**Hand-over after the visit to a river gauging office**

They measure river discharge by towing an acoustic profiler across on a rope, with people in the water or on a bridge. They want a remote-controlled survey boat that carries the profiler across by itself. Other gauging offices ask for the same. We expect 60 a year, each built to a single customer's order. It is a premium product: reliability comes before price.

**Work**
- Payload 30 kg, instruments included.
- Crossings at 0.3 to 1.5 m/s, holding a straight line; turns on the spot; 4 m/s to get home against a current.
- 4 hours at survey speed. 24 V, about 1,500 W.
- Batteries must travel as ordinary air freight.
- Control from 1 km. If the signal is lost, or someone stops it at the boat, the propulsion must cut out.

**Handling**
- Goes in a van: at most 2.3 m long and 1.0 m wide, with everything fitted.
- Two people carry it. At most 50 kg with instruments; fully laden, 300 N on any one grip.

**River**
- Fresh and brackish water, rain, sun, driftwood, gravel bars.
- A drive unit that strikes the bottom head-on must take 800 N.
- Swamped, with full payload, it must still float.

**Customer's instruments (fixed)**
- Profiler: 200 mm across, 189 mm deep, 4.6 kg, four M6 threads on a 150 mm circle in its cap, 12 V. Four beams look down, 20° off vertical, and need open water.
- GNSS antenna: 5/8-11 thread, 0.56 kg, straight above the profiler, with open sky.
- Data radio antenna: 1-14 marine thread, clear of the rest.

**Our side**
We are a small workshop for plastic boats and instrument carriers. There is no money for steel moulds at this volume, and two people do all the assembly.

---

**What the brief comes down to**

The bare boat is budgeted at 30 kg and the instruments with their mounts at 6.2 kg, so it is carried at 36.2 kg. Fully laden the budget is 60 kg, and two grips share 589 N, or 294 N each at even shares. The drives see full thrust at the bank, and 800 N when a pod strikes the bottom.

**1. One hull, with the profiler in a well**

A catamaran inside 1.0 m could have two 250 mm hulls. It would leave room for the profiler between them, but it needs two hulls, two decks and two dry compartments. One hull, 1,800 long and 900 wide, takes profiler, batteries and electronics in one bay under one hatch.

The well is an ABS tube with a 234 bore, 17 mm clear of the profiler all round. The profiler's lowest point is 27 below the keel, so its beams start in open water, and 93 above the skegs' tips. Well and GNSS post share one axis, 1,157 from the bow. The data radio antenna stands aft on its own mast.

**2. Shells formed from sheet**

Laid-up glass fibre costs too many hours for two people, and closed moulds are ruled out. Hull, deck and hatch are vacuum-formed ABS, 3.5, 2.7 and 2.8 thick as formed. Plain ABS ages in the sun, so the sheet has an ASA face, which lies outside; it costs more. Forming asks for rounded folds, no undercuts, and 3° of draft on the transom. Thin skins need help where loads enter, so handles, latch bases, towing ring, mast, GNSS post, servos and drives have aluminium plates behind them.

**3. Steered drives instead of rudders**

At 0.3 m/s a rudder has almost no flow. Two fixed propellers 380 apart, one ahead and one astern at 140 N, turn the boat with 53 N m. Two steered drives at 35° give 2 × 140 × sin 35° × 0.75 m = 120 N m about the well, and can still run in opposition. I take steered drives.

**4. Motor under water, direct drive**

A motor in the hull would need a shaft and bevel gears down each leg. A 50 mm frameless motor in an aluminium pod needs neither. It gives 1.4 N m at 4,800 rpm, or 704 W.

- The propeller is 90 across with a pitch of 85: 0.085 × 80 rev/s = 6.8 m/s before slip.
- Ideal static thrust from 700 W through that disc is 184 N; I count on 140 N.
- The 6001 bearing takes thrust both ways; the front 608 floats.
- Two lip seals close the shaft and O-rings close the caps.
- Hall sensors let the motor start and run slowly.

**5. A fixed leg, with parts that give way first**

A kick-up leg would have to carry its tiller out of the steering link, which runs close above. The leg is therefore fixed, and the ground meets cheap parts first. The skegs reach deepest and hang on nylon screws. A fin under each pod ends 13 above the skegs' tips and 4 below the propeller, and its two nylon M3 screws should part at about 280 N.

A direct blow of 800 N on the pod goes up through these parts:
- **Stem:** 316 tube, 21.95 × 18. 800 N × 101 mm ÷ 569 mm³ = 142 MPa at the lower bush.
- **Frame:** milled 6061, with acetal bushes about 100 apart.
- **Frame bolts:** two 8 mm shoulder screws, 25 apart. Full thrust puts 140 × 166 ÷ 25 = 930 N on each, and grounding 5.3 kN, or 53 MPa in double shear. Reamed holes carry this by bearing, so the leg's trim doesn't depend on friction.
- **Doubler:** 6 mm 5052 inside the transom, with a bent foot that leads the moment into the hull's bottom.

**6. Steering from inside**

A servo on each leg would sit in the spray. Both servos hang under the starboard quarter deck and drive arms of 92 and tillers of 36 through links. At full helm a 30 N m servo gives the leg 30 × 36 × cos 44° ÷ 92 = 8.4 N m at stall, and 2.8 N m at a third of that. Bush friction at full thrust is about 0.9 N m (426 N × 0.2 × 11 mm). A pin in the tiller's slot stops the leg at 38°.

**7. Energy, heat and leads**

Three 24 V, 10 Ah packs hold 720 Wh. Lithium would be lighter, but air freight decides for nickel-metal hydride. The packs lie low, around the well.

The electronics share one closed box. Every lead unplugs at its walls, so the lid comes off free. Two aluminium plugs through the hull take the controllers' heat to the water.

A contactor feeds both controllers and both servos. It drops out on lost signal, or when the stop button on deck opens its coil circuit.

Each leg's 11 mm motor cable and 5 mm sensor lead run down the stem's 18 bore. Above deck they loop freely to sockets behind the hatch, so that the leg can turn.

**8. Floating when swamped**

A bow tank and two side tanks, built of ABS sheet under one top, hold 60 litres. Membrane vents let them breathe.

**Making 60 a year**

- Formed and routed ABS with an ASA face: hull, deck, hatch.
- Laser-cut sheet, some of it bent: plates, trays, skegs, doublers, tank walls, ribs.
- Turned: pod parts, stems, shafts, GNSS post, mast ends.
- Milled: frames, struts, servo housings, handles.
- Printed nylon: propellers, fins, control box, bow guard. These shapes would otherwise need moulds.
- Bought: motors, servos, bearings, seals, radios, packs, connectors, latches.

**Assembly and service**

1. Bond well, ribs, tanks, skeg bars, trays and doublers into the open hull; screw on skegs and frames.
2. Fit the deck from both sides, then bond it on.
3. Pass the servo units in through the hatchway and hold them with screws driven from the deck. They come out the same way, once the box is lifted out.
4. Wire and try the box on the bench, then fit it.
5. Build each pod and test it for leaks before its cable splices are potted. Push the stem up through its bushes and fit the tiller.
6. Set the links and the servos' end points; strap in the packs; fit profiler and hatch.

Steel screws through ABS are set in polyurethane sealant, because anaerobic threadlocker cracks ABS.

**Check against the brief**

- **Length and width:** met, 2,033 over the ventilation plates, 2,038 with the helm over, and 900, against 2,300 and 1,000.
- **Carried mass, 50 kg:** met at the 36.2 kg budget. The pieces add up to about 41 kg, which still meets it.
- **Payload 30 kg:** to be tested afloat.
- **300 N a grip:** missed when two people lift it by one grip each. With the pieces' own mass the laden boat comes to about 65 kg and puts about 319 N on each of two grips, so four people should lift it. That assumes a centre of mass midway between the grips, 1,072 from the bow; its true place has to be worked out. Two grips at 300 N carry 61 kg, so the boat's own pieces must lose at least 4 kg; where has to be worked out. The tank top's bay corner is estimated at 27 to 32 MPa under 300 N: too near the strength of ABS even for a short lift. It needs thicker sheet, sized to stay under half that strength, and its weight must be saved elsewhere. Even then the boat must not be stored hanging, because ABS creeps.
- **24 V, about 1,500 W:** 24 V met, the watts open. The two motors draw 64 A, or 1,536 W. With everything on it is 70 A, or 1,680 W, 12 % over, and 129 A for 10 s at the drives' peak; I ask the buyer whether that will do, as less current would cost speed.
- **4 hours:** to be tested. It allows 180 W on average; full power lasts under half an hour.
- **0.3 to 1.5 m/s, straight line, turning on the spot, 4 m/s:** to be tested.
- **Air freight:** met by the choice of cells, which fly unrestricted under IATA special provision A199 if packed against short circuits.
- **1 km control:** to be tested. **Cut-out:** provided, to be proved on every boat.
- **800 N aground:** missed by the sum, and to be tested once mended. Stem and bolts hold (142 MPa against a yield of about 205 for annealed 316, and 53 MPa against about 120 in shear), but the glue's corner at the doubler's foot is estimated at 41 MPa, about the strength of ABS. The foot must be longer, and wider on its outboard side, as the skeg bar lies close inboard; by how much has to be worked out. With the helm over, a blow on the round nose acts through the ball's centre, 110 ahead of the steering axis, and throws 800 × 0.110 × sin 38° = 54 N m on the stop, and the tiller's set screws are estimated to break from 74 N m. A harder blow on the pod has no cheap part to break. 800 N matches 36 kg stopped from 1.5 m/s in 50 mm; at the laden 65 kg it covers only 1.1 m/s. Crossings reach 1.5 m/s, so the buyer must say if 800 N is enough.
- **Swamped:** to be tested. 60 litres carry 60 kg, and the laden boat comes to about 65 kg, so the volume of shells, packs and instruments has to carry the rest.
- **Water and weather:** to be tested, the shells' ASA face and blows from driftwood included. Stainless steel corrodes bare aluminium in brackish water, so the legs need anodes or insulation, not in the model yet.
- **Instrument mounts:** met but for the open sky: the data radio antenna hides a small patch of it from the GNSS antenna, up to about 10° above the horizon, and the loops of the motor cables hide thin strips up to about 6°. Mast and loops must be lowered, unless the buyer agrees to this.
- **Cost:** not costed.
- **60 a year, assembled by two people:** not shown; the hours per boat have to be added up.

Ashore the boat leans about 5° forward on to its forefoot, because the skegs stand behind its centre of mass. I accept that.

The model that follows doesn't yet have the thicker tank top, the larger foot, the lighter pieces or the legs' anodes or insulation. Next, with 1 to 4 holding up its release:

1. Calculate corner and foot, and choose anodes or insulation for the legs.
2. Weigh the pieces, find the centre of mass and lighten them.
3. Form a trial set from the ASA-faced sheet, build it up, and load corner and foot.
4. Get the buyer's answers on power, grounding and sky.

design.py (build123d, millimetres) builds the pieces and their assembly, and ends with product, the parts list, where each made piece names the folder of its shop programs. Its other words: bodies: what moves as one, the first standing still; joins: how the copies of a body hold; joints: a tree, each at 0 in the pose drawn; stops: copies that meet at the end of a range; loops: pins that close a linkage; cables: drawn only; order: each copy with the way it comes from, and how far; show: about six seconds of the product at work; yearly: how many are made in a year; spec: the ratings, loads, sizes and flows of such a product; drives: what moves each axis; tools: tool points with their payload. Part 1 of 4:

FILE: design.py
import functools
import math

from build123d import *


# ---------------------------------------------------------------- lines plan
# x runs aft from the bow, port is -y, and the skegs stand on z = 0.
# A line is the control polygon of one half of a closed fair curve, from the bow aft: (x, half-breadth) or (x, half-breadth, z).
LENGTH, BEAM = 1800, 900
HULL_WALL, DECK_WALL, HATCH_WALL = 3.5, 2.7, 2.8  # as formed
LIP_Z, MARGIN_Z, STERN_DECK_Z, PAD_Z, FORE_DECK_Z, AFT_DECK_Z = 250, 263, 274, 279, 298, 304
TONGUE_Z, LEDGE_Z, SEAM_Z, RIDGE_Z = 326, 331.5, 335, 397
COAMING_Z, CHINE_Z, KEEL_Z = 348, 165, 120
FLANGE_Z, FLOOR_Z = MARGIN_Z - DECK_WALL, KEEL_Z + HULL_WALL
FLANGE_INSET, OVERHANG = 11, 21
TRANSOM_X, TRANSOM_DRAFT = LENGTH - OVERHANG, 3
HATCH_FORE, HATCH_AFT, END_SLOPE = 785, 1552, 33
GNSS_X, GNSS_PAD, GNSS_PAD_Z = 1157, (124, 170, 20), 392  # the flat that breaks the hatch's ridge: length, width, corner
STEPS, STRETCH = 3, 6  # points to each span of a line, and to each length of its curve


def on_transom(z):
    return TRANSOM_X - (FLANGE_Z - HULL_WALL - z) * math.tan(math.radians(TRANSOM_DRAFT))


def on_fore_slope(z):
    return HATCH_FORE + (z - SEAM_Z) / math.tan(math.radians(END_SLOPE))


def on_aft_slope(z):
    return HATCH_AFT - (z - SEAM_Z) / math.tan(math.radians(END_SLOPE))


def level(line, z):
    return [(x, y, z) for x, y in line]


def flat_end(x, z, *breadths):
    return [(x, y, z) for y in breadths]


SHEER = [(-8, 0), (16, 42), (135, 190), (400, 380), (800, 457), (1250, 449), (1600, 392), (1745, 345), (LENGTH, 300), (LENGTH, 252), (LENGTH, 0)]
CAMBER = [*level([(48, 0), (64, 24), (185, 140), (432, 312), (806, 398), (1247, 410), (1592, 356)], MARGIN_Z), (1724, 312, STERN_DECK_Z), *flat_end(1769, STERN_DECK_Z, 282, 248, 0)]
PLATEAU_FOOT = [(450, 0, 282), (450, 85, 282), (480, 212, 274), (620, 316, 264), (880, 380, 264), (1250, 384, 264), (1560, 328, 266), (1676, 294, STERN_DECK_Z), *flat_end(1722, STERN_DECK_Z, 262, 220, 0)]
PLATEAU_TOP = [*level([(474, 0), (474, 80), (502, 200)], FORE_DECK_Z), (634, 298, 288), (884, 361, 288), (1248, 364, 290), (1554, 308, AFT_DECK_Z), (1664, 278, AFT_DECK_Z), *flat_end(1708, AFT_DECK_Z, 250, 212, 0)]
COAMING_FOOT = [*flat_end(on_fore_slope(FORE_DECK_Z), FORE_DECK_Z, 0, 140, 218), (846, 290, FORE_DECK_Z), (1000, 306, 300), (1250, 312, 302), (1450, 292, AFT_DECK_Z), (1545, 262, AFT_DECK_Z), *flat_end(on_aft_slope(AFT_DECK_Z), AFT_DECK_Z, 218, 180, 0)]
LEDGE = [*flat_end(on_fore_slope(LEDGE_Z), LEDGE_Z, 0, 131, 193), *level([(872, 259), (1009, 280), (1250, 288), (1437, 270), (1515, 242)], LEDGE_Z), *flat_end(on_aft_slope(LEDGE_Z), LEDGE_Z, 203, 170, 0)]
SEAM = [(HATCH_FORE, 0), (HATCH_FORE, 130), (HATCH_FORE, 190), (875, 255), (1010, 276), (1250, 284), (1435, 266), (1512, 238), (HATCH_AFT, 200), (HATCH_AFT, 168), (HATCH_AFT, 0)]
SHOULDER = [*flat_end(on_fore_slope(390), 390, 0, 122, 162), (925, 215, 379), (1030, 232, 377), (1250, 240, 377), (1405, 230, 380), (1452, 210, 386), *flat_end(on_aft_slope(390), 390, 184, 158, 0)]
RIDGE = [(890, 0), (892, 30), (918, 52), (970, 52), (1060, 52), (1250, 52), (1330, 52), (1385, 52), (1426, 52), (1448, 30), (1450, 0)]
CHINE = [(105, 0, 160), (122, 22, 162), (235, 112, 172), (465, 296, 180), (820, 400, 176), (1248, 406, 170), (1590, 358, CHINE_Z), (1728, 320, CHINE_Z), *flat_end(on_transom(CHINE_Z), CHINE_Z, 288, 252, 0)]  # under water
KEEL_PAD = [(230, 0), (236, 24), (340, 46), (560, 120), (860, 215), (1250, 245), (1570, 246), (1705, 250), (on_transom(KEEL_Z), 248), (on_transom(KEEL_Z), 180), (on_transom(KEEL_Z), 0)]
TONGUE = [(596, 0), (596, 70), (612, 150), (700, 168), (800, 168), (860, 150), (860, 0)]
FRONT_LATCH_Y, AFT_LATCH_Y = 108, 138
HANDLE_PAD, LATCH_PAD = (224, 60), (88, 38)  # length and width of their tops
PAD_SHIFT = 13  # a handle stands so far outboard of the middle of its pad
FRONT_HANDLE, AFT_HANDLE = (674, 370, 8.5), (1470, 363, -9.5)  # x, half-breadth, angle to the keel
COAMING_IN, OPENING_INSET = 2, 11  # from the hatch's outside to the coaming's corner, and from there to the hatchway


def fair(line):
    """Points all round the closed cubic curve of a line."""
    poles = [Vector(p) for p in line] + [Vector(x, -y, z) for x, y, z in line[-2:0:-1]]
    points = []
    for i in range(len(poles)):
        a, b, c, d = (poles[(i + k) % len(poles)] for k in (-1, 0, 1, 2))
        for t in (k / STEPS for k in range(STEPS)):
            points.append((a * (1 - t) ** 3 + b * (3 * t**3 - 6 * t * t + 4) + c * (-3 * t**3 + 3 * t * t + 3 * t + 1) + d * t**3) / 6)
    return points


def curve(ring):
    """The closed spline through a ring of points, in lengths. Each length runs at its own pace, so that a loft joins length to length."""
    slopes, lengths = spline_slopes(ring), []
    for pace, i in enumerate(range(0, len(ring), STRETCH), 1):
        points = [ring[k % len(ring)] for k in range(i, i + STRETCH + 1)]
        lengths.append(Edge.make_spline(points, [slopes[k % len(ring)] / pace for k in (i, i + STRETCH)], parameters=[k * pace for k in range(STRETCH + 1)], scale=False))
    return Wire(lengths)


def spline_slopes(ring):
    count, slopes = len(ring), [Vector()] * len(ring)
    for _ in range(16):
        slopes = [((ring[(i + 1) % count] - ring[i - 1]) * 3 - slopes[i - 1] - slopes[(i + 1) % count]) / 4 for i in range(count)]
    return slopes


def tangents(ring):
    return [s.normalized() for s in spline_slopes(ring)]


def inset(ring, by, z):
    """The ring drawn in by so much all round, at height z."""
    return [Vector(p.X + by * t.Y, p.Y - by * t.X, z) for p, t in zip(ring, tangents(ring))]


def at_height(band, z):
    """The ring at height z on a straight band."""
    return [a + (b - a) * ((z - a.Z) / (b.Z - a.Z)) for a, b in zip(*band)]


def strakes(lines, wall, side):
    """The skin as bands of rings: a straight band from line to line, a round one at each line. lines: (ring, length over which the skin rounds off there). With wall: the skin's inside."""
    rings = [ring for ring, _ in lines]

    def moved(ring, ways):
        return [p - w.cross(t).normalized() * (side * wall) for p, w, t in zip(ring, ways, tangents(ring))] if wall else ring

    bands, last = [], moved(rings[0], [b - a for a, b in zip(rings[0], rings[1])])
    for before, ring, after, (_, reach) in zip(rings, rings[1:], rings[2:], lines[1:]):
        ways = tangents(ring)
        legs = [[(q - p) * (reach / (q - p).cross(way).length) for q in (a, b)] for a, p, b, way in zip(before, ring, after, ways)]
        weights = [math.sqrt((1 - a.cross(way).dot(b.cross(way)) / reach**2) / 2) for (a, b), way in zip(legs, ways)]
        arc = []
        for t in (0, 0.25, 0.5, 0.75, 1):
            points = [p + (a * (1 - t) ** 2 + b * t * t) / ((1 - t) ** 2 + 2 * w * t * (1 - t) + t * t) for p, (a, b), w in zip(ring, legs, weights)]
            arc.append(moved(points, [b * (w * t * t + t * (1 - t)) - a * (w * (1 - t) ** 2 + t * (1 - t)) for (a, b), w in zip(legs, weights)]))
        bands += [[last, arc[0]], arc]
        last = arc[-1]
    return bands


def lofted(lines, wall=0.0, side=1, rim=None):
    """The solid inside the lines, lofted band by band, with a flat top at the last one. side: 1 if it rises from the first line, -1 if it hangs from it. rim: the height to which its first band runs on."""
    bands = strakes(lines, wall, side)
    if rim is not None:
        bands[0][0] = at_height(bands[0], rim)
    return Solid(Shell(skin_faces(bands) + [Face(curve(bands[0][0]))])).fix()


def skin_faces(bands):
    return [f for band in bands for f in Shell.make_loft([curve(r) for r in band], ruled=len(band) == 2).faces()] + [Face(curve(bands[-1][-1]))]


def bump(top, z, foot_z, run, round_off):
    """Lines of a raised field: its top outline at z, a sloping wall, and a flare that sinks into the deck at foot_z."""
    spread = run * (z - foot_z)
    return [(inset(top, -spread - 24, foot_z - 11), 0), (inset(top, -spread, foot_z + 1.5), 4), (inset(top, 0, z), round_off), (inset(top, 10, z), 0)]


def pad_outline(size, x, y, angle):
    half, side = size[0] / 2, size[1] / 2
    ring = fair(level([(-half, 0), (-half, side), (-half + 1.5 * side, side), (0, side), (half - 1.5 * side, side), (half, side), (half, 0)], 0))
    return [Vector(x, y) + p.rotate(Axis.Z, angle) for p in ring]


def coaming():
    """Its rounded corner runs 1.3 inside the hatch, and so centres the hatch on its gasket."""
    return at_height(strakes(hatch_lines(), COAMING_IN, 1)[0], COAMING_Z)


@functools.cache
def deck_lines():
    sheer, corner = fair(level(SHEER, LIP_Z)), coaming()
    return [(sheer, 0), (inset(sheer, 0.8, MARGIN_Z), 10), (inset(sheer, 23, MARGIN_Z), 3), (fair(CAMBER), 5), (fair(PLATEAU_FOOT), 8), (fair(PLATEAU_TOP), 10),
            (fair(COAMING_FOOT), 6), (fair(LEDGE), 5), (inset(corner, -5, LEDGE_Z), 3), (corner, 7), (inset(corner, 9, COAMING_Z), 0)]


@functools.cache
def deck_bumps():
    """The tongue ahead of the hatch, the pads of the aft handles and the pads of the aft latches."""
    x, y, angle = AFT_HANDLE
    return [bump(fair(level(TONGUE, 0)), TONGUE_Z, FORE_DECK_Z, 0.7, 8),
            *(bump(pad_outline(LATCH_PAD, HATCH_AFT + 24, s * AFT_LATCH_Y, 0), TONGUE_Z, AFT_DECK_Z, 0.65, 6) for s in (-1, 1)),
            *([(inset(top := pad_outline(HANDLE_PAD, x, s * (y - PAD_SHIFT), s * angle), -16, 256), 0), (inset(top, 0, PAD_Z), 6), (inset(top, 10, PAD_Z), 0)] for s in (-1, 1))]


@functools.cache
def deck_body(wall=0.0, rim=LIP_Z):
    """All that lies under the deck's outside or, with wall, under its inside."""
    return lofted(deck_lines(), wall, rim=rim).fuse(*(lofted(lines, wall, rim=lines[0][0][0].Z) for lines in deck_bumps()))


@functools.cache
def hatch_lines():
    ridge = fair(level(RIDGE, RIDGE_Z - 4))
    return [(fair(level(SEAM, SEAM_Z)), 0), (fair(SHOULDER), 12), (ridge, 4), (inset(ridge, 10, RIDGE_Z), 4), (inset(ridge, 16, RIDGE_Z), 0)]


@functools.cache
def hull_lines():
    sheer, pad = fair(level(SHEER, 0)), fair(level(KEEL_PAD, KEEL_Z))
    return [(inset(sheer, FLANGE_INSET, FLANGE_Z - HULL_WALL), 0), (inset(sheer, OVERHANG, FLANGE_Z - HULL_WALL), 2.5), (fair(CHINE), 14), (pad, 10), (inset(pad, 1, KEEL_Z), 0)]


def shell_between(outer, inner):
    """The wall between two bodies that stand on one level, open underneath."""
    feet = [min(body.faces(), key=lambda f: (round(f.center().Z, 1), -f.area)) for body in (outer, inner)]
    rim = Face(feet[0].outer_wire(), [feet[1].outer_wire()])
    return Solid(Shell([rim, *(f for body, foot in zip((outer, inner), feet) for f in body.faces() if not f.is_same(foot))])).fix()


def hull_shell():
    outer, inner = strakes(hull_lines(), 0, -1), strakes(hull_lines(), HULL_WALL, -1)
    return Solid(Shell(skin_faces(outer) + skin_faces(inner) + Shell.make_loft([curve(outer[0][0]), curve(inner[0][0])], ruled=True).faces())).fix()


# ---------------------------------------------------------------- outdrives
SIDES = (-1, 1)  # port, starboard
STEM_X, DRIVE_Y = 1908, 190
STEER, STEER_STOP = 35, 38  # full helm, and where the tiller meets its stop pin
PROP_Z = 62
# transom angles, 50 x 30 x 5, and the doublers behind them
ANGLE_AFT, ANGLE_OUT, ANGLE_WALL, ANGLE_HIGH, ANGLE_Z = 50, 30, 5, 40, 229
ANGLE_BOLTS, FRAME_BOLTS = (19, 11), (16, 41)  # out from the cheek and up from the middle; aft of the transom
BOND_LINE = 0.2  # under a flat plate on a curved shell
# The frame is fixed, with no kick-up, as a steering link runs close over it. A grounding shears the nylon screws of skeg and fin; the transom bears a blow on the pod itself
GROUNDING = 800  # N: the boat stopped from 1.5 m/s within 50 mm
DOUBLER_THICK, DOUBLER_WIDE, DOUBLER_TOP, DOUBLER_TAPER = 6, 104, 22, 26  # its top lies so far above the angles' middle, and it narrows from so far below
DOUBLER_FOOT, DOUBLER_BEND, FOOT_BOND = (72, 38), 9, 1  # the foot lies beside the skeg bar: length from the heel, width; inner radius; glue under it and between it and the bar
DOUBLER_FACE = HULL_WALL + BOND_LINE
DOUBLER_HEEL = (ANGLE_Z - FLOOR_Z - FOOT_BOND) / math.cos(math.radians(TRANSOM_DRAFT)) + DOUBLER_FACE * math.tan(math.radians(TRANSOM_DRAFT))
FITTED_BOLT, FITTED_THREAD = (8, 30), (6, 11, 2.6)  # ISO 7379, in reamed holes: shoulder and its length; thread, its length, its neck
M3_CLEAR, M4_CLEAR, M5_CLEAR, M6_CLEAR = 3.4, 4.5, 5.5, 6.6
# frame; x from the stem
FRAME_LOW, FRAME_TOP, FRAME_NOSE_TOP, FRAME_WEB, FRAME_HEAD = 213, 268, 246, 18, 36
FRAME_NOSE, FRAME_STEP, HEAD_CHAMFER, LEAD_IN = -124, -104, 3, 0.3
FRAME_FOOT = 157  # the head runs on down, so that its bushes lie 100 apart; under the spray
FRAME_WINDOWS, WINDOW_LOW, WINDOW_TOP, WINDOW_R = ((-78, -66), (-53, -21)), 220, 252, 4.5
STEM_BUSH = (22, 25, 15, 32, 1.5)  # bore, seat, length, flange, flange's thickness
STOP_R, STOP_PIN, STOP_PIN_HOLE, STOP_SLOT, STOP_FAN = 25, (8, 20), (7.98, 11), 8.6, 20  # a dowel in the frame's top stands in a slot of the tiller
# strut, and the plate on it that keeps air from the propeller
STRUT_HIGH, STRUT_FOIL, STRUT_SCREWS, STRUT_RELIEF = 32, (25, 58, 29), (-18, 24), 4.2  # a foil: ahead of the stem, aft of it, thickness
CAN_FLAT, FLAT_FORE, FLAT_AFT, CABLE_BORE, CABLE_PORT, STEM_SOCKET = 25, -25, 29, 18, 20, 27
DAM_D, DAM_THICK, DAM_GAP, DAM_GRIP = 21.8, 2, 1.6, 0.2  # the resin's floor: a rubber disc, whose rim the stem squeezes to DAM_GAP on the socket's floor; its holes are so much smaller than the leads
FOOT_GROOVE = (22, 26, 1.1)  # O-ring 22 x 1.5 between strut and can: inside, outside, depth
FOIL_TAIL = 1.5  # radius of a trailing edge
PLATE_OUTLINE, VENTILATION_PLATE = [(-34, 14), (50, 48), (125, 48)], 2  # x and half-breadth; thickness
# fin under the pod, which takes the ground after the skeg and before the propeller; its two nylon screws part at about 280 N. Depths from the can's flat
FIN_FOIL, FIN_THICKEST, FIN_DEEP, FIN_NOSE, FIN_SOLE, FIN_SCREWS, FIN_SEAT, FIN_COUNTERBORE = (30, 76, 14), 5, 24, 4, (30, 67), (-8, 20), 6, 6.5
STRUT_Z = PROP_Z + CAN_FLAT
# stem, from the top of that plate
STEM_Z = STRUT_Z + STRUT_HIGH + VENTILATION_PLATE
LEVER_THICK = 8
TILLER_Z = FRAME_TOP + STEM_BUSH[4]
STEM_END, STEM_COLLAR, STEM_TOP = DAM_GAP - STEM_SOCKET - VENTILATION_PLATE, FRAME_FOOT - STEM_BUSH[4] - 0.2 - STEM_Z, TILLER_Z + LEVER_THICK + 1 - STEM_Z
STEM_D, STEM_COLLAR_D = 21.95, 26
STRUT_DOG, TILLER_DOG = (4, 8, 2.5, 6, 2), (5, 10, 3.5, 7.5, 2.5)  # set screws ISO 4028: thread, length, hole for the dog point, length of thread, key
STRUT_DOG_DOWN, DOG_ANGLE = 10, 45
DOG_SPOT_D, DOG_SPOT_R = 7, 17  # spot faces in the strut's flanks, square to the set screws and flush with their ends: diameter, and floor from the stem's axis
STEM_OUTSIDE = [(21, STEM_END), (STEM_D, STEM_END + 1.5), (STEM_D, 0), (STEM_COLLAR_D, 0), (STEM_COLLAR_D, STEM_COLLAR), (STEM_D, STEM_COLLAR), (STEM_D, STEM_TOP - 1), (21, STEM_TOP)]
STEM_CABLES = ((11, 2.9), (5, -5.9))  # the motor's cable and its sensor lead: diameter, and place aft of the stem's axis
POD_LEADS = ((3, 4.3, -2.3), (3, 0.3, 0), (3, 4.3, 2.3), (2, -5.9, 0))  # the three phases and the Hall lead: diameter, and place under their sheaths
POTTING, POTTED_SHEATH = 70, 20  # resin on the dam, over the splices and so much of both sheaths
DAM_Z = STRUT_Z + STRUT_HIGH - STEM_SOCKET
POTTING_Z = DAM_Z + DAM_THICK + POTTING
TILLER, TILLER_HUB, ARM, ARM_HUB, LEVER_TIP = 36, 36, 92, 26, 15
TILLER_CRANK = 9  # each eye stands so far outboard, to be nearly square to its link
# Pod. A turned profile is a list of (diameter, z) or (diameter, z, radius of the arc that ends there); z runs aft from the stem.
POD_D, STATOR_D, CHAMBER_D, SPIGOT_D, SPIGOT = 58, 50, 30, 49.9, 16
MOUTH_D, MOUTH, MOUTH_CONE = 52, 7.5, 2.5  # the caps' screws lie in a mouth that is wider than the O-ring
PILOT_D, PILOT = MOUTH_D - 0.05, MOUTH - 0.2
NOSE_JOINT, TAIL_JOINT, NOSE_TIP, TAIL_END = -107, 47, -139, 69
STACK, STACK_END, WINDING, STATOR_BORE, ROTOR_D, ROTOR_SEAT = 48, -38, 4, 29, 28, 14
FRONT_BEARING, THRUST_BEARING, LIP_SEAL = (8, 22, 7), (12, 28, 8), (10, 22, 7)  # 608, 6001; bore, outside, width
FRONT_BEARING_Z, THRUST_Z, SEAL_Z = NOSE_JOINT + SPIGOT - FRONT_BEARING[2], 35, 49
FRONT_SEAT, FRONT_FLOAT = FRONT_BEARING[1] + 0.01, 0.5  # H7: the front bearing floats in the nose
WIRE_WAY = (17.9, 7.5, 7)  # two bores take the motor's wires past the rotor's way in: x, y, diameter
CAP_SCREW_IN, CAP_SCREW_ANGLES, CAP_SCREW_R = 5, (60, 180, 300), 28.6
CAP_GROOVE = (47, 2.7, 2)  # O-ring 47 x 2: bottom, width, distance from the spigot's end
BORE_CLIP, SHAFT_CLIP = (29.4, 1.3), (11.5, 1.1)  # DIN 472 28 and DIN 471 12: groove and its width
PROP_D, PROP_PITCH, HUB_D, HUB, HUB_Z, DRIVE_PIN_Z, SHAFT_END = 90, 85, 28, 28, 70, 73, 111
DRIVE_PIN, DRIVE_PIN_HOLE, PROP_SEAT = 4, 3.99, 9
BLADE = [(9, 25, 12), (14, 25, 8.5), (17, 26, 6.8), (22, 29, 5.4), (30, 32, 3.8), (38, 28, 2.6), (43, 17, 1.8), (PROP_D / 2 - 0.2, 7, 1.3)]  # radius, chord, thickness; it flares into the hub
BLADE_CAMBER, BLADE_TAIL = 0.03, 0.8  # in chords; the trailing edge is as thin as it can be printed
CAN_OUTSIDE = [(POD_D, NOSE_JOINT), (POD_D, TAIL_JOINT)]
CAN_MOUTH = [(MOUTH_D + 0.6, 0), (MOUTH_D, 0.3), (MOUTH_D, MOUTH), (STATOR_D, MOUTH + MOUTH_CONE)]
CAP_SPIGOT = [(POD_D, 0), (PILOT_D, 0), (PILOT_D, PILOT), (SPIGOT_D, PILOT), (SPIGOT_D, SPIGOT - 0.5), (49, SPIGOT)]
CAN_FORE_BORE = [*((d, NOSE_JOINT + z) for d, z in CAN_MOUTH), (STATOR_D, STACK_END), (47, STACK_END), (47, -27), (CHAMBER_D, -27)]
CAN_AFT_BORE = [(CHAMBER_D, TAIL_JOINT - SPIGOT - 0.2), (STATOR_D, TAIL_JOINT - SPIGOT - 0.2), *((d, TAIL_JOINT - z) for d, z in CAN_MOUTH[::-1])]
NOSE_OUTSIDE = [(0, NOSE_TIP), (POD_D, NOSE_JOINT - 3, 29), *((d, NOSE_JOINT + z) for d, z in CAP_SPIGOT)]
NOSE_BORE = [(0, -126), (18, -126), (18, FRONT_BEARING_Z - FRONT_FLOAT), (FRONT_SEAT, FRONT_BEARING_Z - FRONT_FLOAT), (FRONT_SEAT, NOSE_JOINT + SPIGOT - 0.5), (FRONT_BEARING[1] + 1, NOSE_JOINT + SPIGOT)]
TAIL_OUTSIDE = [*((d, TAIL_JOINT - z) for d, z in CAP_SPIGOT[::-1]), (POD_D, TAIL_JOINT + 2), (HUB_D + 1, TAIL_END, 40)]
TAIL_BORE = [(THRUST_BEARING[1] + 1, TAIL_JOINT - SPIGOT), (THRUST_BEARING[1], TAIL_JOINT - SPIGOT + 0.5), (THRUST_BEARING[1], THRUST_Z + THRUST_BEARING[2]), (LIP_SEAL[1] + 0.8, THRUST_Z + THRUST_BEARING[2]),
             (LIP_SEAL[1], THRUST_Z + THRUST_BEARING[2] + 1.2), (LIP_SEAL[1], SEAL_Z + 2 * LIP_SEAL[2]), (12, SEAL_Z + 2 * LIP_SEAL[2]), (12, TAIL_END)]
SHAFT_THREAD_Z = HUB_Z + HUB - 3
# Aft of the bearing the shaft steps down twice: bearing and clip pass clear over the seals' track, and the lips pass clear over the pin's hole
SHAFT_OUTSIDE = [(7, FRONT_BEARING_Z), (FRONT_BEARING[0], FRONT_BEARING_Z + 0.5), (FRONT_BEARING[0], FRONT_BEARING_Z + FRONT_BEARING[2]), (11, FRONT_BEARING_Z + FRONT_BEARING[2]), (11, STACK_END - STACK - 3),
                 (ROTOR_SEAT - 1, STACK_END - STACK - 3), (ROTOR_SEAT - 0.04, STACK_END - STACK - 2), (ROTOR_SEAT - 0.04, STACK_END + 2), (16, STACK_END + 2), (16, STACK_END + 5), (14.5, STACK_END + 5), (14.5, THRUST_Z),
                 (THRUST_BEARING[0], THRUST_Z), (THRUST_BEARING[0], SEAL_Z - 3), (THRUST_BEARING[0] - 1, SEAL_Z - 2), (LIP_SEAL[0], SEAL_Z - 2), (LIP_SEAL[0], HUB_Z - 3), (PROP_SEAT, HUB_Z - 1),
                 (PROP_SEAT, SHAFT_THREAD_Z - 1), (8, SHAFT_THREAD_Z), (8, SHAFT_END - 1), (6, SHAFT_END)]

# ---------------------------------------------------------------- steering
ARM_X, ARM_Y = 1748, (220, 55)  # both servos lie under the starboard quarter; the outer arm steers the port drive
BALL_WIDE, ROD_END_REACH, ROD_END_THREAD, ROD_END_TAP, M6_WASHER = 9, 30, 9, 12, 1.6
LINK_Z = [TILLER_Z + LEVER_THICK + M6_WASHER + BALL_WIDE / 2]
ARM_Z = LINK_Z[0] + BALL_WIDE / 2 + M6_WASHER  # the long link hangs under its arm, the short one lies on top
LINK_Z.append(ARM_Z + LEVER_THICK + M6_WASHER + BALL_WIDE / 2)
SPACER = LINK_Z[1] - BALL_WIDE / 2 - TILLER_Z - LEVER_THICK  # lifts the short link over the long one
TILLER_EYE = Vector(TILLER, 0).rotate(Axis.Z, -TILLER_CRANK)
LINK_ENDS = [(Vector(ARM_X + ARM, ARM_Y[k], LINK_Z[k]), Vector(STEM_X - TILLER_EYE.X, s * (DRIVE_Y - TILLER_EYE.Y), LINK_Z[k])) for k, s in enumerate(SIDES)]
LINK_D, LINK_THREAD = 6, 20
LINK_ROD = [(b - a).length - 2 * (ROD_END_REACH - ROD_END_THREAD) for a, b in LINK_ENDS]
# servo with a case of 66 x 30; its housing is screwed and dowelled to a bonded backing plate, metal on metal, with a gasket in a recess round its boss, and comes out through the hatchway
SERVO_CASE, SERVO_UP, SERVO_DOWN, SERVO_AXIS, SERVO_EARS, SERVO_EAR, SERVO_HOLES = (66, 30), 15, 52, 16.5, 83, 4, (75, 17.8)
SERVO_MID = SERVO_AXIS - SERVO_CASE[0] / 2
HORN_D, HORN_TOP, HORN_THICK, HORN_PCD = 32, 25, 4, 24
SERVO_BACKING, HOUSING_GASKET, HOUSING_GAP = (112, 32, 2.5), 1.5, 1.2
HOUSING_Z, HOUSING_PLATE, HOUSING_DROP, HOUSING_LEG, BOSS_D = STERN_DECK_Z - DECK_WALL - SERVO_BACKING[2] - HOUSING_GAP, 6, 35, 8, 24
HOUSING_SCREWS = [SERVO_MID + s * SERVO_HOLES[0] / 2 for s in SIDES]
GASKET_RECESS = 35
HOUSING_PIN, HOUSING_PIN_HOLE, BACKING_PIN_HOLE = (4, 10), (3.99, 7.7), 4.1  # two dowels take the stall torque, 390 N each
HOUSING_PINS = [(x, s * 9) for x, s in zip(HOUSING_SCREWS, SIDES)]
# A flanged sleeve leads each screw's force past the deck into the backing plate; the sealant under its flange takes up the deck's thickness
SLEEVE_D, SLEEVE_HOLE, SLEEVE_FLANGE, SLEEVE_BORE, SLEEVE_BEDDING = 9, 9.5, (14, 1.5), 4.3, 0.5
SLEEVE_HIGH = SLEEVE_BEDDING + SLEEVE_FLANGE[1]
SLEEVE_OUTSIDE = [(SLEEVE_D - 0.6, -DECK_WALL), (SLEEVE_D, 0.3 - DECK_WALL), (SLEEVE_D, SLEEVE_BEDDING), (SLEEVE_FLANGE[0], SLEEVE_BEDDING), (SLEEVE_FLANGE[0], SLEEVE_HIGH)]
STUB_BUSH = (16, 18, 12, 24, 1)
BOSS_HIGH = ARM_Z - 0.2 - STUB_BUSH[4] - HOUSING_Z
SERVO_Z = HOUSING_Z - HOUSING_DROP - SERVO_EAR
STUB_Z = SERVO_Z + HORN_TOP
STUB_D, STUB_BORE, STUB_FLANGE, STUB_SQUARE, STUB_SHOULDER = 15.95, 16.1, 3, 12, ARM_Z - STUB_Z
STUB_TOP = STUB_SHOULDER + LEVER_THICK - 0.3
STUB_GROOVE = (13.5, 2, 12)  # O-ring 13.5 x 1.5: bottom, width, place
STUB_OUTSIDE = [(HORN_D, 0), (HORN_D, STUB_FLANGE), (STUB_D, STUB_FLANGE), (STUB_D, STUB_TOP - 0.5), (15, STUB_TOP)]
SERVO_STALL, SERVO_SPEED = 30, 120  # N m, degrees a second
# Each servo's end points are set at full helm, about 13 degrees each way; the links' dead centres lie beyond 75 degrees of helm, twice as far as the stops let a leg go
HELM_RATIO = TILLER * math.cos(math.radians(STEER + TILLER_CRANK)) / ARM  # the links give the leg no less of the servo's torque anywhere up to full helm

# ---------------------------------------------------------------- deck fittings
HANDLE_LONG, HANDLE_HIGH, HANDLE_WIDE, HANDLE_FOOT, HANDLE_GRIP, HANDLE_PITCH, HANDLE_EDGE = 188, 42, 20, 7, 13, 164, 3
BACKING, TOW_BACKING = (184, 18, 6), (100, 20, 6)  # tapped strips under each handle and under the towing ring
POST_BACKING, MAST_BACKING_THICK = (120, 72, 2.5), 3
MAST_BACKING = [(-20, -40), (76, -40), (76, -12), (67, 7), (42, 23), (7, 35), (-20, 39)]  # from the mast's axis out to the deck's folds
LATCH_PIVOT, LATCH_EYE, LATCH_LONG, LATCH_WIDE = (-10, 9), 44, 62, 18  # along the hatch's slope from its edge, and off it
LATCH_SCREWS, LATCH_BACKING, LATCH_BASE = (-50, -34), (30, 14, 4), 4  # from the hatch's edge
LATCH_OPEN, BEDDING = 140, 0.1  # the sealant under its foot
GASKET_WIDE, GASKET_THICK, GASKET_OUT = 8, 5, 1  # soft EPDM foam, 8 kPa at 30 %: 80 N under the hatch's rim, which the four latches give
GNSS_POST, GNSS_PCD, POST_FLANGE = 41, 50, 5
GNSS_SOCKET_AT, GNSS_GLAND_OUT = (78, 48, 6.5), 0.3
GNSS_THREAD, MAST_THREAD = (15.875, 25.4 / 11), (25.4, 25.4 / 14)  # 5/8-11 UNC survey stud, 1-14 UNS marine mount
POST_OUTSIDE = [(66, 0), (66, POST_FLANGE - 1), (64, POST_FLANGE), (26, POST_FLANGE), (20, POST_FLANGE + 3, -3), (20, GNSS_POST), (GNSS_THREAD[0], GNSS_POST), (GNSS_THREAD[0], GNSS_POST + 14.5), (13, GNSS_POST + 16)]
MAST_AT, MAST_D, MAST_WALL, MAST_HEAD_Z, MAST_PCD, MAST_FLANGE, MAST_COLLAR = (1618, 240), 30, 2, 517, 44, 4, 5
MAST_TUBE = MAST_HEAD_Z - MAST_COLLAR - AFT_DECK_Z - MAST_FLANGE
MAST_PLUG_D = MAST_D - 2 * MAST_WALL - 0.15  # bonded
MAST_FOOT_OUTSIDE = [(56, 0), (56, MAST_FLANGE), (MAST_PLUG_D, MAST_FLANGE), (MAST_PLUG_D, 29), (24, 30)]
MAST_TOP_OUTSIDE = [(24, -20), (MAST_PLUG_D, -19), (MAST_PLUG_D, 0), (MAST_D, 0), (MAST_D, MAST_COLLAR), (MAST_THREAD[0], MAST_COLLAR), (MAST_THREAD[0], MAST_COLLAR + 14.5), (22.4, MAST_COLLAR + 16)]
POST_RELIEF, MAST_RELIEF = (12.8, 4), (22.8, 3)  # under the threads: diameter and width
MAST_BORE = 16
MAST_GLANDS = ((1584, 260), (1656, 180))
HEAD_COAX, HEAD_POWER, SMALL_SOCKET = (-22, 4), (18, -14), (13, 3, 7)  # sockets under the mast head; an M8 socket's flange, height and depth
DISC_X, DISC_D, DISC_HOLE = 524, 78, 24  # a blanking disc
DISC_RIM, DISC_HIGH, DISC_FIELD = 5, 11, (36, 1)  # a rounded rim, and a raised field in the middle
DISC_OUTSIDE = [(DISC_HOLE - 1.2, -6), (DISC_HOLE - 0.2, -5.5), (DISC_HOLE - 0.2, 0), (DISC_D, 0), (DISC_D, DISC_RIM), (DISC_D - 6, DISC_RIM + 3, 3.5),
                (DISC_FIELD[0] + 2, DISC_HIGH - DISC_FIELD[1], 120), (DISC_FIELD[0], DISC_HIGH)]
TOW_X, STOP_AT, AERIAL_AT, AERIAL_HIGH, AERIAL_ANGLE = 116, (1662, -130), (662, 65), 35, 25
SOCKET_Y, LEAD_SOCKET_Y, SOCKET_Z = 60, 20, 319
GUARD_Z, GUARD_AFT, GUARD_THICK = (200, 248), 120, 2.5
GUARD_BOND = 0.05  # the glue under it
DRAIN_Z = 143

# ---------------------------------------------------------------- under the hatch and under water
SKEG_X, SKEG_ROOT, SKEG_TIP, SKEG_FLANGE, SKEG_SHEET, SKEG_BEND, SKEG_BOLT_IN = 1625, 220, 90, 46, 3, 4, 26
WELL_D, WELL_WALL, WELL_TOP, RING_D, RING_THICK, WELL_PCD, PROFILER_PCD, PLATE_THICK = 240, 3, 282, 292, 6, 268, 150, 2.5
WELL_VENT_AT = (0, 60)  # lets the air out of the well, so that the water rises round the profiler
M6_NUT, M6_THIN_NUT, M6_SHIM = 5.2, 3.2, 1
PLATE_Z = WELL_TOP + 4
RING_TOP, CAP_TOP = PLATE_Z - M6_NUT - M6_WASHER, PLATE_Z - M6_THIN_NUT - M6_SHIM  # the nuts under the plate are the gaskets' stops
WELL_GASKET, CONNECTOR_GASKET, STUD_GASKET, CONNECTOR_D = (246, 228, 6), (36, 21.4, 6), (27, 12.4, 6), 22  # outside, bore, thickness
# Two ribs carry the well and the side packs out to the walls of the side tanks. The well, centred in the hull's hole, locates them by the flats of its ring, and they locate the rest
RIB_X, RIB_THICK, RIB_HIGH, RIB_NOTCH = 129, 6, 45, 30  # from the well's axis to their inner faces; height over the floor, and under a tray
LIMBER = (140, 12)  # place and diameter of the drain holes
FORE_RIB_X, AFT_RIB_X = GNSS_X - RIB_X - RIB_THICK, GNSS_X + RIB_X
# A bar runs over each skeg from the aft rib to the doubler's foot, and carries the control box too. Its blind holes keep the water out when a skeg's nylon screws have sheared
SKEG_BAR, SKEG_BAR_X, SKEG_BAR_Y, SKEG_TAP, RAIL_TAP = (12, 15), (AFT_RIB_X + RIB_THICK, 1740), DRIVE_Y - SKEG_BOLT_IN, 12.5, 11
PACK, TRAY_SHEET, TRAY_SIDE, TRAY_PLAY, TRAY_NOTCH = (335, 68, 66), 1.2, 22, 0.5, 3  # 20 NiMH D cells
PACK_Y, FRONT_PACK_X, SLEEPER, SLEEPER_Y, STRAP_X = 184, 950, (20, 10), 120, 65
# Flotation, 60 litres, for the swamped boat and its payload: a sealed tank in the bow and one along each side, under one top
TANK_X, TANK_Z, TANK_TOP, BULKHEAD, VENT_Z = 902, 249, 1.5, 2, 228
BOW_FLOAT, BOW_FLOAT_X = (220, 40, TANK_Z - FLOOR_Z), 620  # it props the tank's top
SIDE_TANK_Y, SIDE_TANK_END, SIDE_VENT_Y, BAY_CORNER = 226, 1300, 270, 50
BOX_X, BOX, BOX_WALL, BOX_CORNER, LID_THICK, LID_GASKET, LID_GAP = 1415, (160, 300, 100), 3, 9, 2, 2, 1.3
BOX_POST, LID_STOP, CORBEL = 15, 8, 9  # width of the posts, the bosses that the lid is screwed down on, height of the two middle posts
BASE, BASE_EAR, RAIL_SCREW_X, RAIL_HOLE = (160, 344, 3), 24, 68, 5.5  # four ears; wide holes under large washers take up the bars' places
BOX_Z = FLOOR_Z + SKEG_BAR[1] + BASE[2]
LID_TOP = BOX_Z + BOX[2] + LID_GAP + LID_THICK
BOX_POSTS = [(a * (BOX[0] / 2 - BOX_CORNER), b * (BOX[1] / 2 - BOX_CORNER)) for a in SIDES for b in SIDES]
LID_POSTS = BOX_POSTS + [(a * (BOX[0] / 2 - BOX_CORNER), 0) for a in SIDES]
# Under each controller's edge an aluminium plug through the hull takes the box's heat to the water: 60 W warm the box's floor by about 20 K.
# A screw draws each plug up against the box's floor, on thermal paste; the hull's bottom gives 1 mm under 30 N, and so takes up its own wall, glue and sealant
HEAT_THREAD, HEAT_RELIEF, HEAT_FACE, HEAT_TAP, HEAT_AT = (40, 1.5), (37.8, 2.5), 38, 12, (25, 88)  # from the box's middle
HEAT_TOP = BOX_Z - BASE[2] - KEEL_Z
HEAT_PLUG_OUTSIDE = [(48, -2.5), (56, -0.7), (56, 0), (HEAT_THREAD[0], 0), (HEAT_THREAD[0], HEAT_TOP - 1), (HEAT_FACE, HEAT_TOP)]
HEAT_SCREWS = [(HEAT_AT[0], s * HEAT_AT[1]) for s in SIDES]
# In the box: x and y from its middle, z from its floor. Switches and sockets all sit in the walls, so that nothing ties the lid and every lead unplugs
PACK_SOCKETS, MAIN_SWITCH_AT, AERIAL_SOCKETS = ((-110, 80), (110, 80), (110, 46)), (0, 68), ((-70, 84), (-50, 84))  # fore wall, y and z
MOTOR_SOCKETS, HALL_SOCKETS = ([(s * y, z) for s in SIDES] for y, z in ((108, 50), (72, 48)))  # aft wall
SERVO_SOCKETS, DECK_SOCKETS = ((-40, 80), (-66, 80)), ((-92, 80), (-118, 80))  # aft wall; the last two for stop button and mast
INSTRUMENT_SOCKETS, AUX_SWITCH_AT, MODEM_SOCKET = ((-24, 38), (-50, 38)), (0, 38), (50, 80)  # port wall, x and z; profiler and GNSS
ESC, ESC_AT, CONTACTOR, CONTACTOR_AT, FUSE_BLOCK, FUSE_BLOCK_AT, UNIT_EAR = (44, 72, 24), (52, HEAT_AT[1]), (42, 42, 40), (47, 0), (56, 100, 20), (-44, 72), 5
BRANCH_BLOCK, BRANCH_BLOCK_AT = (32, 90, 20), (3, 72)  # the fuses behind the contactor
UNITS = [((ESC_AT[0], s * ESC_AT[1]), ESC) for s in SIDES] + [(CONTACTOR_AT, CONTACTOR), (FUSE_BLOCK_AT, FUSE_BLOCK), (BRANCH_BLOCK_AT, BRANCH_BLOCK)]
UNIT_SCREWS = [(x + s * size[0] / 4, y + s * (size[1] / 2 + UNIT_EAR)) for (x, y), size in UNITS for s in SIDES]
RECEIVER, RECEIVER_AT, MODEM, MODEM_AT = (46, 14, 26), (-58, 56), (70, 14, 40), (0, 74)  # on the fore wall and on the port wall
BOARD, BOARD_AT, BOARD_HOLES, STANDOFF = (72, 130, 1.6), (-16, -66), (64, 122), 8
BOARD_SCREWS = [(a * BOARD_HOLES[0] / 2, b * BOARD_HOLES[1] / 2) for a in SIDES for b in SIDES]
BOARD_PLUGS = {"servo supply": (10, 59), "port servo": (30.5, 47), "starboard servo": (30.5, 31), "aux switch": (30.5, 7), "starboard controller": (30, -8), "coil": (30, -18.5), "stop": (30, -28), "mast": (30, -37.5),
               "port controller": (30, -48.5), "supply": (-17, 59), "receiver": (-30, -3), "modem": (-30, -19.5), "profiler": (-30, -36), "GNSS": (-30, -50)}
SIGNAL_HOLE, SIGNAL_TAIL, SIGNAL_PLUG = 16.2, 15, 50.5  # M12 connector, front mount: hole, depth behind the panel, height of its plug
# Each kind of connector has two keys at an angle of its own, so that a plug enters no socket of another kind
POWER_KEYS, SIGNAL_KEYS = {"pack": 100, "motor": 150}, {"sensor": 60, "instrument": 95, "stop": 130, "servo": 165}
SMALL_PLUG, COAX_PLUG, COAX_STUD = 36.5, 24, 11  # heights of an M8 plug over its socket, and of a coaxial plug and its socket over the panel
SMALL_GLAND = (12, 15, 21, 5)  # M12: thread, across flats, height, cable


# ---------------------------------------------------------------- helpers
UP, DOWN = (Align.CENTER, Align.CENTER, Align.MIN), (Align.CENTER, Align.CENTER, Align.MAX)


def turned_section(outside, bore=0):
    """Half the section of a turned piece, in the XZ plane. bore: a diameter right through, or a profile."""
    if not isinstance(bore, list):
        bore = [(bore, outside[0][1]), (bore, outside[-1][1])]
    points, edges = outside + [p[:2] for p in bore[::-1]], []
    if bore[0][0] == 0 and outside[0][0] == 0 or bore[0][1] != outside[0][1]:
        points.append((0, outside[0][1]))
    for a, b in zip(points, points[1:] + [points[0][:2]]):
        start, end = (a[0] / 2, a[1]), (b[0] / 2, b[1])
        if start != end:
            with BuildLine(mode=Mode.PRIVATE) as line:
                RadiusArc(start, end, -b[2]) if len(b) > 2 else Line(start, end)
            edges += line.edges()
    return Plane.XZ * Face(Wire(edges))


def groove(d0, d1, z, wide):
    """The section of a ring between two diameters."""
    return turned_section([(max(d0, d1), z), (max(d0, d1), z + wide)], min(d0, d1))


def hexagon(across_flats, z=0.0):
    return Face(Wire.make_polygon([Vector(across_flats / math.sqrt(3), 0, z).rotate(Axis.Z, 60 * k) for k in range(6)]))


def on_circle(pcd, count, start=0):
    return [(pcd / 2 * math.cos(a), pcd / 2 * math.sin(a)) for a in (math.radians(start + 360 * k / count) for k in range(count))]


def lever_outline(hub, tip, length):
    """A hub at the origin and a tip along +x, joined by tangents."""
    angle = math.acos((hub - tip) / 2 / length)
    c, s = math.cos(angle), math.sin(angle)
    a, b = (hub / 2 * c, hub / 2 * s), (length + tip / 2 * c, tip / 2 * s)
    return Face(Wire([Edge.make_three_point_arc(a, (-hub / 2, 0), (a[0], -a[1])), Edge.make_line((a[0], -a[1]), (b[0], -b[1])),
                      Edge.make_three_point_arc((b[0], -b[1]), (length + tip / 2, 0), b), Edge.make_line(b, a)]))


def foil(fore, aft, thick):
    """A streamlined section, thickest at the origin: an elliptic nose, and two arcs to a rounded tail."""
    with BuildSketch(mode=Mode.PRIVATE) as section:
        with BuildLine():
            add(Edge.make_ellipse(fore, thick / 2, start_angle=90, end_angle=270))
            for s in SIDES:
                TangentArc((0, s * thick / 2), (aft, 0), tangent=(1, 0))
        make_face()
        fillet(section.vertices().sort_by(Axis.X)[-1], FOIL_TAIL)
    return section.face()


def transom_place(y, z):
    """On the transom's outside, with x pointing out of it."""
    return Pos(on_transom(z), y, z) * Rot(0, TRANSOM_DRAFT, 0)


def tow_place():
    low, high = fair(CAMBER)[0], fair(PLATEAU_FOOT)[0]
    rise = (high.Z - low.Z) / (high.X - low.X)
    return Pos(TOW_X, 0, low.Z + rise * (TOW_X - low.X)) * Rot(0, -math.degrees(math.atan(rise)), 0)


def gnss_gland_place():
    """On the hatch's starboard slope, abreast of the post."""
    shoulder, ridge = (ring for ring, _ in hatch_lines()[1:3])
    k = min(range(len(ridge) // 2), key=lambda i: abs(ridge[i].X - GNSS_X))
    down, along = shoulder[k] - ridge[k], tangents(ridge)[k].normalized() * (1 - GNSS_GLAND_OUT) + tangents(shoulder)[k] * GNSS_GLAND_OUT
    return Location(Plane(ridge[k] + down * GNSS_GLAND_OUT, x_dir=down, z_dir=along.cross(down)))


# Places on the shells, each with z pointing out of the skin, but for the heat plugs, whose z points up into the hull
ALONG_X, OVER = Rot(0, 90, 0), Rot(180, 0, 0)
HANDLES = [Pos(x, s * y, z) * Rot(0, 0, s * angle) for (x, y, angle), z in ((FRONT_HANDLE, MARGIN_Z), (AFT_HANDLE, PAD_Z)) for s in SIDES]
HANDLE_HOLES = [at * Pos(s * HANDLE_PITCH / 2, 0) for at in HANDLES for s in SIDES]
LATCHES = [Pos(x, s * y, SEAM_Z) * Rot(0, 0, turn) for x, y, turn in ((HATCH_FORE, FRONT_LATCH_Y, 0), (HATCH_AFT, AFT_LATCH_Y, 180)) for s in SIDES]
LATCH_SLOPES = [at * Rot(0, -END_SLOPE, 0) for at in LATCHES]

LATCH_HOLES = [at * Pos(x, 0, TONGUE_Z - SEAM_Z) for at in LATCHES for x in LATCH_SCREWS]
KEEPERS = [at * Pos(LATCH_EYE, 0) for at in LATCH_SLOPES]
DRIVE_SOCKETS, LEAD_SOCKETS = ([Pos(on_aft_slope(SOCKET_Z), s * y, SOCKET_Z) * Rot(0, END_SLOPE, 0) for s in SIDES] for y in (SOCKET_Y, LEAD_SOCKET_Y))
DECK_GLANDS = [Pos(*at, AFT_DECK_Z) for at in MAST_GLANDS]
AERIALS = [Pos(AERIAL_AT[0], s * AERIAL_AT[1], TONGUE_Z) * Rot(0, 0, s * (90 + AERIAL_ANGLE)) for s in SIDES]
MAST, STOP, DISC, TOW, GNSS = Pos(*MAST_AT, AFT_DECK_Z), Pos(*STOP_AT, AFT_DECK_Z), Pos(DISC_X, 0, FORE_DECK_Z), tow_place(), Pos(GNSS_X, 0, GNSS_PAD_Z)
GNSS_GLAND = gnss_gland_place()
MAST_HOLES, GNSS_HOLES = [MAST * Pos(*p) for p in on_circle(MAST_PCD, 3)], [GNSS * Pos(*p) for p in on_circle(GNSS_PCD, 4, 45)]
SERVOS = [Pos(ARM_X, y) * Rot(0, 0, -90 * s) for y, s in zip(ARM_Y, SIDES)]
HOUSING_HOLES = [at * Pos(x, 0, STERN_DECK_Z) for at in SERVOS for x in HOUSING_SCREWS]
ANGLES = [transom_place(s * DRIVE_Y + c * FRAME_WEB / 2, ANGLE_Z) * Rot(90 - 90 * c, 0, 0) for s in SIDES for c in SIDES]
TRANSOM_HOLES = [at * Pos(0, ANGLE_BOLTS[0], s * ANGLE_BOLTS[1]) * ALONG_X for at in ANGLES for s in SIDES]
DRAIN = transom_place(0, DRAIN_Z) * ALONG_X
SKEG_HOLES = [Pos(SKEG_X + e * HANDLE_PITCH / 2, s * SKEG_BAR_Y, KEEL_Z) * OVER for s in SIDES for e in SIDES]
HEAT_PLUGS = [Pos(BOX_X + x, y, KEEL_Z) for x, y in HEAT_SCREWS]
HULL_HOLES = [(M6_CLEAR, TRANSOM_HOLES), (M5_CLEAR, SKEG_HOLES), (20.2, [DRAIN])]
HULL_OPENINGS = [(WELL_D + 0.4, Pos(GNSS_X, 0, KEEL_Z)), *((HEAT_THREAD[0] + 0.4, at) for at in HEAT_PLUGS)]
DECK_HOLES = [(M4_CLEAR, LATCH_HOLES + MAST_HOLES), (SLEEVE_HOLE, HOUSING_HOLES), (M5_CLEAR, [TOW]), (M6_CLEAR, HANDLE_HOLES + AERIALS), (12.2, DECK_GLANDS + [STOP]),
              (BOSS_D + 0.4, [at * Pos(0, 0, STERN_DECK_Z) for at in SERVOS]), (DISC_HOLE, [DISC]), (24.2, DRIVE_SOCKETS), (SIGNAL_HOLE, LEAD_SOCKETS)]
HATCH_HOLES = [(M4_CLEAR, KEEPERS + GNSS_HOLES), (12.2, [GNSS_GLAND])]


def drills(holes):
    """The cylinders that a list of holes takes out of a shell."""
    return [Solid.make_cylinder(d / 2, 8, Plane(at * Pos(0, 0, -6))) for d, places in holes for at in places]


# ---------------------------------------------------------------- shells
def hatchway():
    return inset(coaming(), OPENING_INSET, COAMING_Z - 6)


def make_hull():
    with BuildPart() as hull:
        add(hull_shell())
        for d, at in HULL_OPENINGS:
            with Locations(at):
                Cylinder(d / 2, 20, mode=Mode.SUBTRACT)
        add(drills(HULL_HOLES), mode=Mode.SUBTRACT)
    return hull.part


def make_deck():
    with BuildPart() as deck:
        add(shell_between(deck_body(), deck_body(DECK_WALL)))
        extrude(Face(curve(hatchway())), amount=10, dir=(0, 0, 1), mode=Mode.SUBTRACT)
        add(drills(DECK_HOLES), mode=Mode.SUBTRACT)
    return deck.part


def gnss_recess(wall=0.0):
    """What the antenna's pad takes out of the hatch's outside or, with wall, out of its inside; its ends slope at 45 degrees."""
    length, wide, corner = GNSS_PAD
    grown, high = wall * math.tan(math.radians(22.5)), RIDGE_Z - GNSS_PAD_Z + 4
    with BuildPart(mode=Mode.PRIVATE) as recess:
        with BuildSketch(Plane(GNSS).offset(-wall)):
            RectangleRounded(length + 2 * grown, wide + 2 * grown, corner + grown)
        extrude(amount=high, taper=-45)
    return recess.part


def make_hatch():
    with BuildPart() as hatch:
        add(shell_between(lofted(hatch_lines()) - gnss_recess(), lofted(hatch_lines(), HATCH_WALL, rim=SEAM_Z) - gnss_recess(HATCH_WALL)))
        add(drills(HATCH_HOLES), mode=Mode.SUBTRACT)
    return hatch.part


def make_hatch_gasket():
    seam = fair(level(SEAM, 0))
    with BuildPart() as gasket:
        extrude(Face(curve(inset(seam, -GASKET_OUT, 0)), [curve(inset(seam, GASKET_WIDE - GASKET_OUT, 0))]), amount=GASKET_THICK, dir=(0, 0, 1))
    return gasket.part


def make_bow_guard():
    """Its face is trimmed to the side view and thickened toward the hull, so that the rim stands square to the skin all round."""
    def section(z):
        ring = at_height(strakes(hull_lines(), -GUARD_THICK, -1)[2], z)
        return Wire([Edge.make_spline([ring[k] for k in range(-7, 8)], [spline_slopes(ring)[k] for k in (-7, 7)], parameters=list(range(15)), scale=False)])

    low, top = GUARD_Z
    skin = Shell.make_loft([section(low - 2), section(top + 2)], ruled=True).face()
    with BuildPart() as guard:
        with BuildSketch(Plane.XZ) as side:
            Polygon((0, low), (80, low), (GUARD_AFT, low + 18), (GUARD_AFT, top), (0, top), align=None)
            fillet(side.vertices().group_by(Axis.X)[-1], 8)
        outline = extrude(amount=250, both=True, mode=Mode.PRIVATE)
        thicken((skin & outline).face(), amount=GUARD_THICK - GUARD_BOND, normal_override=(1, 0, 0))
    return guard.part


@functools.cache
def hold():
    """The room in the hull up to the tank's top, less the bond line."""
    bands = strakes(hull_lines(), HULL_WALL + BOND_LINE, -1)[2:]
    bands[0][0] = at_height(bands[0], TANK_Z)
    return Solid(Shell(skin_faces(bands) + [Face(curve(bands[0][0]))])).fix()


def hold_section(plane):
    return plane.to_local_coords(hold().intersect(Face.make_rect(3 * LENGTH, 3 * LENGTH, plane)).faces()[0])


def make_tank_top():
    with BuildPart() as top:
        with BuildSketch():
            add(hold_section(Plane.XY.offset(TANK_Z)))
            Rectangle(SIDE_TANK_END + BULKHEAD, BEAM, align=(Align.MIN, Align.CENTER), mode=Mode.INTERSECT)
            with Locations((TANK_X + BULKHEAD, 0)):
                RectangleRounded(LENGTH, 2 * SIDE_TANK_Y, BAY_CORNER, align=(Align.MIN, Align.CENTER), mode=Mode.SUBTRACT)
        extrude(amount=TANK_TOP)
    return top.part


def make_bulkhead():
    with BuildPart() as bulkhead:
        with BuildSketch():
            add(hold_section(Plane.YZ.offset(TANK_X)))
            with Locations((0, VENT_Z)):
                Circle(SMALL_GLAND[0] / 2 + 0.2, mode=Mode.SUBTRACT)
        extrude(amount=BULKHEAD)
    return bulkhead.part


def make_bow_float():
    with BuildPart() as block:
        Box(*BOW_FLOAT, align=UP)
    return block.part


def make_tank_wall():
    with BuildPart() as wall:
        with BuildSketch():
            add(hold_section(Plane.XZ.offset(SIDE_TANK_Y + BULKHEAD)))
            with Locations((TANK_X + BULKHEAD, 0)):
                Rectangle(SIDE_TANK_END - TANK_X - BULKHEAD, TANK_Z, align=Align.MIN, mode=Mode.INTERSECT)
        extrude(amount=BULKHEAD, dir=(0, 0, 1))
    return wall.part


def make_tank_end():
    """The starboard one; turned round, it is the port one."""
    with BuildPart() as end:
        with BuildSketch():
            add(hold_section(Plane.YZ.offset(SIDE_TANK_END + BULKHEAD)))
            with Locations((SIDE_TANK_Y, 0)):
                Rectangle(BEAM, TANK_Z, align=Align.MIN, mode=Mode.INTERSECT)
            with Locations((SIDE_VENT_Y, VENT_Z)):
                Circle(SMALL_GLAND[0] / 2 + 0.2, mode=Mode.SUBTRACT)
        extrude(amount=BULKHEAD, dir=(0, 0, 1))
    return end.part


def make_rib():
    """The side trays sit in its notches; the holes at its foot let bilge water run aft."""
    with BuildPart() as rib:
        with BuildSketch():
            add(hold_section(Plane.YZ.offset(FORE_RIB_X)))
            Rectangle(2 * SIDE_TANK_Y, FLOOR_Z + RIB_HIGH, align=(Align.CENTER, Align.MIN), mode=Mode.INTERSECT)
            with Locations([(s * PACK_Y, FLOOR_Z + RIB_NOTCH) for s in SIDES]):
                Rectangle(TRAY[1] + 2 * TRAY_PLAY, RIB_HIGH, align=(Align.CENTER, Align.MIN), mode=Mode.SUBTRACT)
            with Locations([(s * LIMBER[0], FLOOR_Z) for s in SIDES]):
                Circle(LIMBER[1] / 2, mode=Mode.SUBTRACT)
        extrude(amount=RIB_THICK, dir=(0, 0, 1))
    return rib.part


# ---------------------------------------------------------------- outdrive pieces
def make_transom_angle():
    with BuildPart() as angle:
        with BuildSketch():
            Rectangle(ANGLE_AFT, ANGLE_WALL, align=Align.MIN)
            Rectangle(ANGLE_WALL, ANGLE_OUT, align=Align.MIN)
        extrude(amount=ANGLE_HIGH / 2, both=True)
        with Locations([Pos(0, ANGLE_BOLTS[0], s * ANGLE_BOLTS[1]) * ALONG_X for s in SIDES]):
            Cylinder(M6_CLEAR / 2, 4 * ANGLE_WALL, mode=Mode.SUBTRACT)
        with Locations([Pos(x, 0) * Rot(90, 0, 0) for x in FRAME_BOLTS]):
            Cylinder(FITTED_BOLT[0] / 2, 4 * ANGLE_WALL, mode=Mode.SUBTRACT)  # H7
    return angle.part


DOUBLER_TAPS = [(c * (FRAME_WEB / 2 + ANGLE_BOLTS[0]), e * ANGLE_BOLTS[1]) for c in SIDES for e in SIDES]
FOOT_ANGLE = 90 - TRANSOM_DRAFT
HEEL_SETBACK = (DOUBLER_BEND + DOUBLER_THICK) * math.tan(math.radians(FOOT_ANGLE / 2))


def doubler_outline(end):
    """Wide where the moment is greatest, and as narrow as its foot from the bend on to y = end."""
    half = [(DOUBLER_WIDE / 2, -DOUBLER_TOP), (DOUBLER_WIDE / 2, DOUBLER_TAPER), (DOUBLER_FOOT[1] / 2, DOUBLER_HEEL - HEEL_SETBACK - 2), (DOUBLER_FOOT[1] / 2, end)]
    with BuildSketch(mode=Mode.PRIVATE) as outline:
        Polygon(*half, *[(-x, y) for x, y in half[::-1]], align=None)
        fillet(outline.vertices().filter_by_position(Axis.Y, -DOUBLER_TOP, DOUBLER_HEEL), 6)
    return outline.face()


def make_doubler():
    """It spans the transom from the deck down, and its foot leads the leg's moment into the hull's bottom; y points down, z forward."""
    heel, along = Vector(DOUBLER_HEEL, 0), Vector(DOUBLER_FOOT[0], 0).rotate(Axis.Z, FOOT_ANGLE)
    inner = Vector(DOUBLER_HEEL - DOUBLER_THICK * math.tan(math.radians(FOOT_ANGLE / 2)), DOUBLER_THICK)
    toe = heel + along
    with BuildPart() as doubler:
        with BuildSketch(Plane.YZ) as section:
            Polygon((-DOUBLER_TOP, 0), heel, toe, toe + Vector(0, DOUBLER_THICK).rotate(Axis.Z, FOOT_ANGLE), inner, (-DOUBLER_TOP, DOUBLER_THICK), align=None)
            fillet(section.vertices().sort_by_distance(inner)[0], DOUBLER_BEND)
            fillet(section.vertices().sort_by_distance(heel)[0], DOUBLER_BEND + DOUBLER_THICK)
        extrude(amount=DOUBLER_WIDE, both=True)
        extrude(doubler_outline(DOUBLER_HEEL + DOUBLER_FOOT[0]), amount=2 * DOUBLER_FOOT[0], both=True, mode=Mode.INTERSECT)
        with Locations(DOUBLER_TAPS):
            Hole(3)  # M6
    return doubler.part


FRAME_HOLES = [(p.X - STEM_X, p.Z) for p in ((transom_place(0, ANGLE_Z) * Pos(x, 0)).position for x in FRAME_BOLTS)]
